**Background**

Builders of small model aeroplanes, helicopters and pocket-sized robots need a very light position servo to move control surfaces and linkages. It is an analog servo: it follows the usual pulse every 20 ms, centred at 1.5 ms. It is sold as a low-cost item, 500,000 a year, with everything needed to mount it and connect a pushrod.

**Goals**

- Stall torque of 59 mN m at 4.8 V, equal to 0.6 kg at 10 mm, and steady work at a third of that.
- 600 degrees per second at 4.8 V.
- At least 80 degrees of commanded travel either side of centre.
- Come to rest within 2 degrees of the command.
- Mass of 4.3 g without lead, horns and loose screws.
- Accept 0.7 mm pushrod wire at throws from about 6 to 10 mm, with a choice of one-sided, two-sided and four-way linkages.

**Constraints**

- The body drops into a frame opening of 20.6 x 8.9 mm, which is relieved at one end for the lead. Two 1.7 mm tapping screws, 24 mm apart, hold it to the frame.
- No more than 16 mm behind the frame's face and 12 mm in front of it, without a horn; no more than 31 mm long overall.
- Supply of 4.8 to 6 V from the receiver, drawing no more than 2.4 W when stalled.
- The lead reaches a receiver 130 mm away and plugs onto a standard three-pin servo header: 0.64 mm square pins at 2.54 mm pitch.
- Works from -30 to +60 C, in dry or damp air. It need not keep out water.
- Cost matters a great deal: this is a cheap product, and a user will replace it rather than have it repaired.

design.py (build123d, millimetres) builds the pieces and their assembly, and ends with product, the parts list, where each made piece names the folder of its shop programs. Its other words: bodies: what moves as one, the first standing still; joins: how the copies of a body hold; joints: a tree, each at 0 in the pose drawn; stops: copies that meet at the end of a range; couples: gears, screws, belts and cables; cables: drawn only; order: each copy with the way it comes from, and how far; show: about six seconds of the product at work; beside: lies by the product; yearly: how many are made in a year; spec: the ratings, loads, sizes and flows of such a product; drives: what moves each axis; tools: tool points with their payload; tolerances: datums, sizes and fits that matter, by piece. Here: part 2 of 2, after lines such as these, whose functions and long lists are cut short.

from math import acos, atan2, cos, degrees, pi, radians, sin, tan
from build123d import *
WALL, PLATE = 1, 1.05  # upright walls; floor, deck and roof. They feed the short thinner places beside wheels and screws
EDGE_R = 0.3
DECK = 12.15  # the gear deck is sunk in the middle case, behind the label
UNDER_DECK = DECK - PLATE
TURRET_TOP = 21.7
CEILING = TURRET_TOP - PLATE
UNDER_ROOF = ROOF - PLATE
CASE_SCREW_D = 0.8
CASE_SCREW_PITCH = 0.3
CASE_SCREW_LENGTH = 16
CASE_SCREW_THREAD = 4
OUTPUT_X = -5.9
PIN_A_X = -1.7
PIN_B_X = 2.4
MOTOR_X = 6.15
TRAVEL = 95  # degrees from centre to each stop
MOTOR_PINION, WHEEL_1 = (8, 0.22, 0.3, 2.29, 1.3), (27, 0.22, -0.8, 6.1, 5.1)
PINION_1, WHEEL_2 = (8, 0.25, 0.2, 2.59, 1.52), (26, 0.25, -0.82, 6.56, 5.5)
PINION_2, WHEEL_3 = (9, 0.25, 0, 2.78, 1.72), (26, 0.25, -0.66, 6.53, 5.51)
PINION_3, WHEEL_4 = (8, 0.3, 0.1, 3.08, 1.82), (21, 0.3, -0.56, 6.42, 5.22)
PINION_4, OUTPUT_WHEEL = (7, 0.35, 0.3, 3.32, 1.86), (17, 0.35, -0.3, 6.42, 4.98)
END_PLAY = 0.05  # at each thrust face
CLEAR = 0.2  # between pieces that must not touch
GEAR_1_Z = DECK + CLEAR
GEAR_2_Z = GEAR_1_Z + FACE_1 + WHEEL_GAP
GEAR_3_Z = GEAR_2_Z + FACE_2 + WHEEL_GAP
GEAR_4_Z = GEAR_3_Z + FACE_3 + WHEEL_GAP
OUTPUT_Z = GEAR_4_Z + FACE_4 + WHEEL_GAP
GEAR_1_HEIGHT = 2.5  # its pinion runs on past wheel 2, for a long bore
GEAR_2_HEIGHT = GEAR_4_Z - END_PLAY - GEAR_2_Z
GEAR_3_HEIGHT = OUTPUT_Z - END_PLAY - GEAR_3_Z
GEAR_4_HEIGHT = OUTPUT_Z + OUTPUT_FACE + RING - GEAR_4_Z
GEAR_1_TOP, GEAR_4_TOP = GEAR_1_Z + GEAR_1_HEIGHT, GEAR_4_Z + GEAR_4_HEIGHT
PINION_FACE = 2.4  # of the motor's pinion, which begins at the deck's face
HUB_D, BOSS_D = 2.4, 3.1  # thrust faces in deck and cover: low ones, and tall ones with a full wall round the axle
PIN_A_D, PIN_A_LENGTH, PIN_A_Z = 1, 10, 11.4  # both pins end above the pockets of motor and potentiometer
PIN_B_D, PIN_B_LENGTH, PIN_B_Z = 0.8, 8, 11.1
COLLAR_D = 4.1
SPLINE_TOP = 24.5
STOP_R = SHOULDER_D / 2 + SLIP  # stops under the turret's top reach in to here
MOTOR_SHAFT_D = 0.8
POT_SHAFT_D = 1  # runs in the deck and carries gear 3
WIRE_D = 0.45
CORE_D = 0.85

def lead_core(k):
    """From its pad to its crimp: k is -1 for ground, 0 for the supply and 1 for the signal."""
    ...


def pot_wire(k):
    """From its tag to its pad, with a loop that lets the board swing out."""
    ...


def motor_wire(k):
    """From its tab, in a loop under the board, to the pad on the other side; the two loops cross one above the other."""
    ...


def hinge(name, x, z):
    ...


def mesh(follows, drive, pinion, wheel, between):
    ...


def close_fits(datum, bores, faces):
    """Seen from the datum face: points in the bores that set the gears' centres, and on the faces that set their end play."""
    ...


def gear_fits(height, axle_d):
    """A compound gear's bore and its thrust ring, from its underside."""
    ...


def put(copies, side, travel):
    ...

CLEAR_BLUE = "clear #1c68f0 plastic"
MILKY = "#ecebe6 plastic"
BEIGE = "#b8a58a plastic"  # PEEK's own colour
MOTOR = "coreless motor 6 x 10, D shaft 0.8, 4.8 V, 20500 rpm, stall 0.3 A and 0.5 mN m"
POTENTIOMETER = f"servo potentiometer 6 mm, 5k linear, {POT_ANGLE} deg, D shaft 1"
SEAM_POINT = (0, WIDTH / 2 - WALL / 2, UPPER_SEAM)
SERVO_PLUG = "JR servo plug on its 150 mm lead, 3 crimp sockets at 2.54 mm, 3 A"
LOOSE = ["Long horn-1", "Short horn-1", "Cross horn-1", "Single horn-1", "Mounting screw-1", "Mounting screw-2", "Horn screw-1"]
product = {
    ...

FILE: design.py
    "pieces": {
        "Top cover": {"folder": "top_cover", "material": "PC", "finish": CLEAR_BLUE},
        "Middle case": {"folder": "middle_case", "material": "PC", "finish": CLEAR_BLUE},
        "Bottom cover": {"folder": "bottom_cover", "material": "PC", "finish": CLEAR_BLUE},
        "Motor pinion": {"folder": "motor_pinion", "material": "PA6", "finish": MILKY},
        "First gear": {"folder": "gear_1", "material": "PA6", "finish": MILKY},
        # PEEK keeps its strength in a stall, and its fits on shaft, collar and spline, when damp and hot
        "Second gear": {"folder": "gear_2", "material": "PEEK", "finish": BEIGE},
        "Third gear": {"folder": "gear_3", "material": "PEEK", "finish": BEIGE},
        "Fourth gear": {"folder": "gear_4", "material": "PEEK", "finish": BEIGE},
        "Output gear": {"folder": "output_gear", "material": "PEEK", "finish": BEIGE},
        "Long horn": {"folder": "long_horn", "material": "PA6", "finish": MILKY},
        "Short horn": {"folder": "short_horn", "material": "PA6", "finish": MILKY},
        "Cross horn": {"folder": "cross_horn", "material": "PA6", "finish": MILKY},
        "Single horn": {"folder": "single_horn", "material": "PA6", "finish": MILKY},
        "Control board": {"folder": "board", "material": "FR4", "finish": "green"},
        "Side label": {"folder": "label", "material": "PET", "finish": "#c9cad0 plastic"},  # metallised film
        "Base sticker": {"folder": "sticker", "material": "PET", "finish": "clear"},
        "Motor can": {"bought": MOTOR, "material": "steel, nickel plated", "finish": "nickel", "grams": 1.15},
        "Motor shaft": {"bought": MOTOR, "material": "stainless steel", "finish": "steel", "grams": 0.05},
        "Potentiometer body": {"bought": POTENTIOMETER, "material": "PBT-GF30", "finish": "black plastic", "grams": 0.3},
        "Potentiometer shaft": {"bought": POTENTIOMETER, "material": "stainless steel", "finish": "steel", "grams": 0.06},
        "Gear pin A": {"bought": "ISO2338 1x10"},
        "Gear pin B": {"bought": "ISO2338 0.8x8"},
        "Case screw": {"bought": "thread-forming pan head screw 0.8 x 16, cross recess", "material": "steel, nickel plated", "finish": "nickel", "grams": 0.1,
                       "threads": [{"male": True, "d": CASE_SCREW_D, "pitch": -CASE_SCREW_PITCH, "from": [0, 0, CASE_SCREW_THREAD - CASE_SCREW_LENGTH], "to": [0, 0, -CASE_SCREW_LENGTH]}]},
        "Mounting screw": {"bought": "pointed pan head tapping screw 1.7 x 7, cross recess", "material": "steel", "finish": "blackened steel", "grams": 0.12},
        "Horn screw": {"bought": "pointed pan head tapping screw 1.5 x 3.8, cross recess", "material": "steel", "finish": "blackened steel", "grams": 0.08},
        "Plug housing": {"bought": SERVO_PLUG, "material": "PBT-GF30", "finish": "black plastic", "grams": 0.2},
        "Plug contact": {"bought": SERVO_PLUG, "material": "phosphor bronze", "finish": "gold", "grams": 0.06},
    },
    "bodies": {
        "case": ["Middle case-1"],
        "output": ["Output gear-1", "Potentiometer shaft-1"],
        "gear 4": ["Fourth gear-1"],
        "gear 3": ["Third gear-1"],
        "gear 2": ["Second gear-1"],
        "gear 1": ["First gear-1"],
        "rotor": ["Motor shaft-1", "Motor pinion-1"],
    },
    "joins": [
        ["Motor pinion-1", "Motor shaft-1", "press"],
        ["Output gear-1", "Potentiometer shaft-1", "press"],  # keyed by the flat, shut in between gear 3 and the turret
        ["Motor can-1", "Middle case-1", "glue"],
        ["Potentiometer body-1", "Middle case-1", "glue"],
        ["Side label-1", "Middle case-1", "glue"],
        ["Side label-1", "Bottom cover-1", "glue"],
        ["Base sticker-1", "Bottom cover-1", "glue"],
    ],
    "joints": [
        {**hinge("output", OUTPUT_X, CEILING), "range": [-TRAVEL, TRAVEL]},
        hinge("gear 4", PIN_A_X, GEAR_4_Z),
        hinge("gear 3", OUTPUT_X, GEAR_3_Z),  # runs loose on the potentiometer's shaft; its turn is counted from the case
        hinge("gear 2", PIN_A_X, GEAR_2_Z),
        hinge("gear 1", PIN_B_X, GEAR_1_Z),
        hinge("rotor", MOTOR_X, UNDER_DECK),
    ],
    "stops": [{"joint": "output", "at": end, "between": ["Output gear-1", "Top cover-1"]} for end in (-TRAVEL, TRAVEL)],
    "couples": [
        mesh("gear 4", "output", PINION_4, OUTPUT_WHEEL, ["Fourth gear-1", "Output gear-1"]),
        mesh("gear 3", "gear 4", PINION_3, WHEEL_4, ["Third gear-1", "Fourth gear-1"]),
        mesh("gear 2", "gear 3", PINION_2, WHEEL_3, ["Second gear-1", "Third gear-1"]),
        mesh("gear 1", "gear 2", PINION_1, WHEEL_2, ["First gear-1", "Second gear-1"]),
        mesh("rotor", "gear 1", MOTOR_PINION, WHEEL_1, ["Motor pinion-1", "First gear-1"]),
    ],
    # Stall 0.6 kgf cm and 0.10 s for 60 degrees at 4.8 V; a third of stall for lasting work
    "drives": [{"joint": "output", "by": ["Motor can-1", "Motor shaft-1"], "rated": 0.02, "peak": 0.059, "speed": 600, "brake": False}],
    "tools": [{"on": "Output gear-1", "at": [OUTPUT_X, 0, SPLINE_TOP], "payload_kg": 0.6}],
    # One rail: 4.8 to 6 V from the receiver (7.2 V at most), near 0.3 A at stall and never over 0.39 A, on the red and black cores to J1; the white core brings the pulse.
    # Logic rail: 3.3 V, 6 mA, from regulator U3, for controller U1, the logic of bridge U2 and the potentiometer.
    # Motor: bridge U2 (1.8 A, limited to the current for 59 mN m), steered by U1, two wires from J3. Potentiometer: across the logic rail, wiper to U1, three wires from J2.
    # No brake, fuse or stop button: U1 cuts its bursts to a third after two seconds of stall, and off when the pulses stop.
    "cables": [
        *[{"d": CORE_D, "finish": colour + " plastic", "through": lead_core(k)} for k, colour in ((-1, "black"), (0, "#d8382c"), (1, "white"))],
        *[{"d": WIRE_D, "finish": colour + " plastic", "through": pot_wire(k)} for k, colour in ((-1, "black"), (0, "white"), (1, "red"))],
        *[{"d": WIRE_D, "finish": colour + " plastic", "through": motor_wire(k)} for k, colour in ((-1, "blue"), (1, "red"))],
    ],
    # Wires and lead are soldered, and the teeth greased, before the covers close; the lead is wound when the plug is put
    "order": [
        {"put": ["Middle case-1"]},
        {"group": "motor", "steps": [{"put": ["Motor can-1", "Motor shaft-1"]}, put(["Motor pinion-1"], 1, 3)]},
        put(["@motor"], -1, 14),
        put(["Potentiometer body-1", "Potentiometer shaft-1"], -1, 19),
        put(["Gear pin A-1", "Gear pin B-1"], 1, 10),
        put(["First gear-1"], 1, 9),
        put(["Second gear-1"], 1, 8),
        put(["Third gear-1"], 1, 7),
        put(["Fourth gear-1"], 1, 6),
        put(["Output gear-1"], 1, 5),
        put(["Top cover-1"], 1, 13),
        put(["Control board-1"], -1, 5),
        put(["Bottom cover-1"], -1, 7),
        put(["Case screw-1", "Case screw-2"], -1, 17),
        put(["Base sticker-1"], -1, 3),
        {"put": ["Side label-1"], "from": [0, -1, 0], "travel": 3},
        put(["Mounting screw-2"], 1, 25),
        {"put": ["Plug housing-1", "Plug contact-1", "Plug contact-2", "Plug contact-3"], "from": [0, -1, 0], "travel": 5},
        put(["Long horn-1", "Short horn-1", "Single horn-1"], 1, 5),
        put(["Cross horn-1", "Mounting screw-1"], 1, 5),
        put(["Horn screw-1"], 1, 5),
    ],
    "beside": LOOSE,
    "tolerances": {
        "Top cover": close_fits(SEAM_POINT, [(OUTPUT_X, 0, CEILING + PLATE / 2), (PIN_A_X, 0, CEILING), (PIN_B_X, 0, UNDER_ROOF)],
                                [(OUTPUT_X - STOP_R, 0, CEILING), (PIN_A_X, PIN_A_D, GEAR_4_TOP + END_PLAY), (PIN_B_X + PIN_B_D, 0, GEAR_1_TOP + END_PLAY)]),
        "Middle case": close_fits(SEAM_POINT, [(x, 0, DECK - CLEAR) for x in (OUTPUT_X, PIN_A_X, PIN_B_X, MOTOR_X)],
                                  [(x - PIN_B_D, 0, z - END_PLAY) for x, z in ((OUTPUT_X, GEAR_3_Z), (PIN_A_X, GEAR_2_Z), (PIN_B_X, GEAR_1_Z))]),
        "First gear": gear_fits(GEAR_1_HEIGHT, PIN_B_D),
        "Second gear": gear_fits(GEAR_2_HEIGHT, PIN_A_D),
        "Third gear": gear_fits(GEAR_3_HEIGHT, POT_SHAFT_D),
        "Fourth gear": gear_fits(GEAR_4_HEIGHT, PIN_A_D),
        "Motor pinion": close_fits((MOTOR_SHAFT_D / 2, 0, 0), [(0, 0, PINION_FACE / 2)], []),
        "Output gear": close_fits((HUB_D / 2, 0, 0), [(0, 0, EDGE_R), (0, COLLAR_D / 2, TURRET_TOP - OUTPUT_Z)], [(-STOP_R, 0, CEILING - END_PLAY - OUTPUT_Z)]),
    },
    "show": [
        {"move": {"output": 80}, "seconds": 1.2},
        {"move": {"output": -80}, "seconds": 2},
        {"move": {"output": 40}, "seconds": 1.6},
        {"move": {"output": 0}, "seconds": 1.2},
    ],
    "spec": {"grams": 4.3, "volts": 4.8, "watts": 2.4, "celsius": [-30, 60], "loads": [{"joint": "output", "newton_metres": 0.059}]},
}
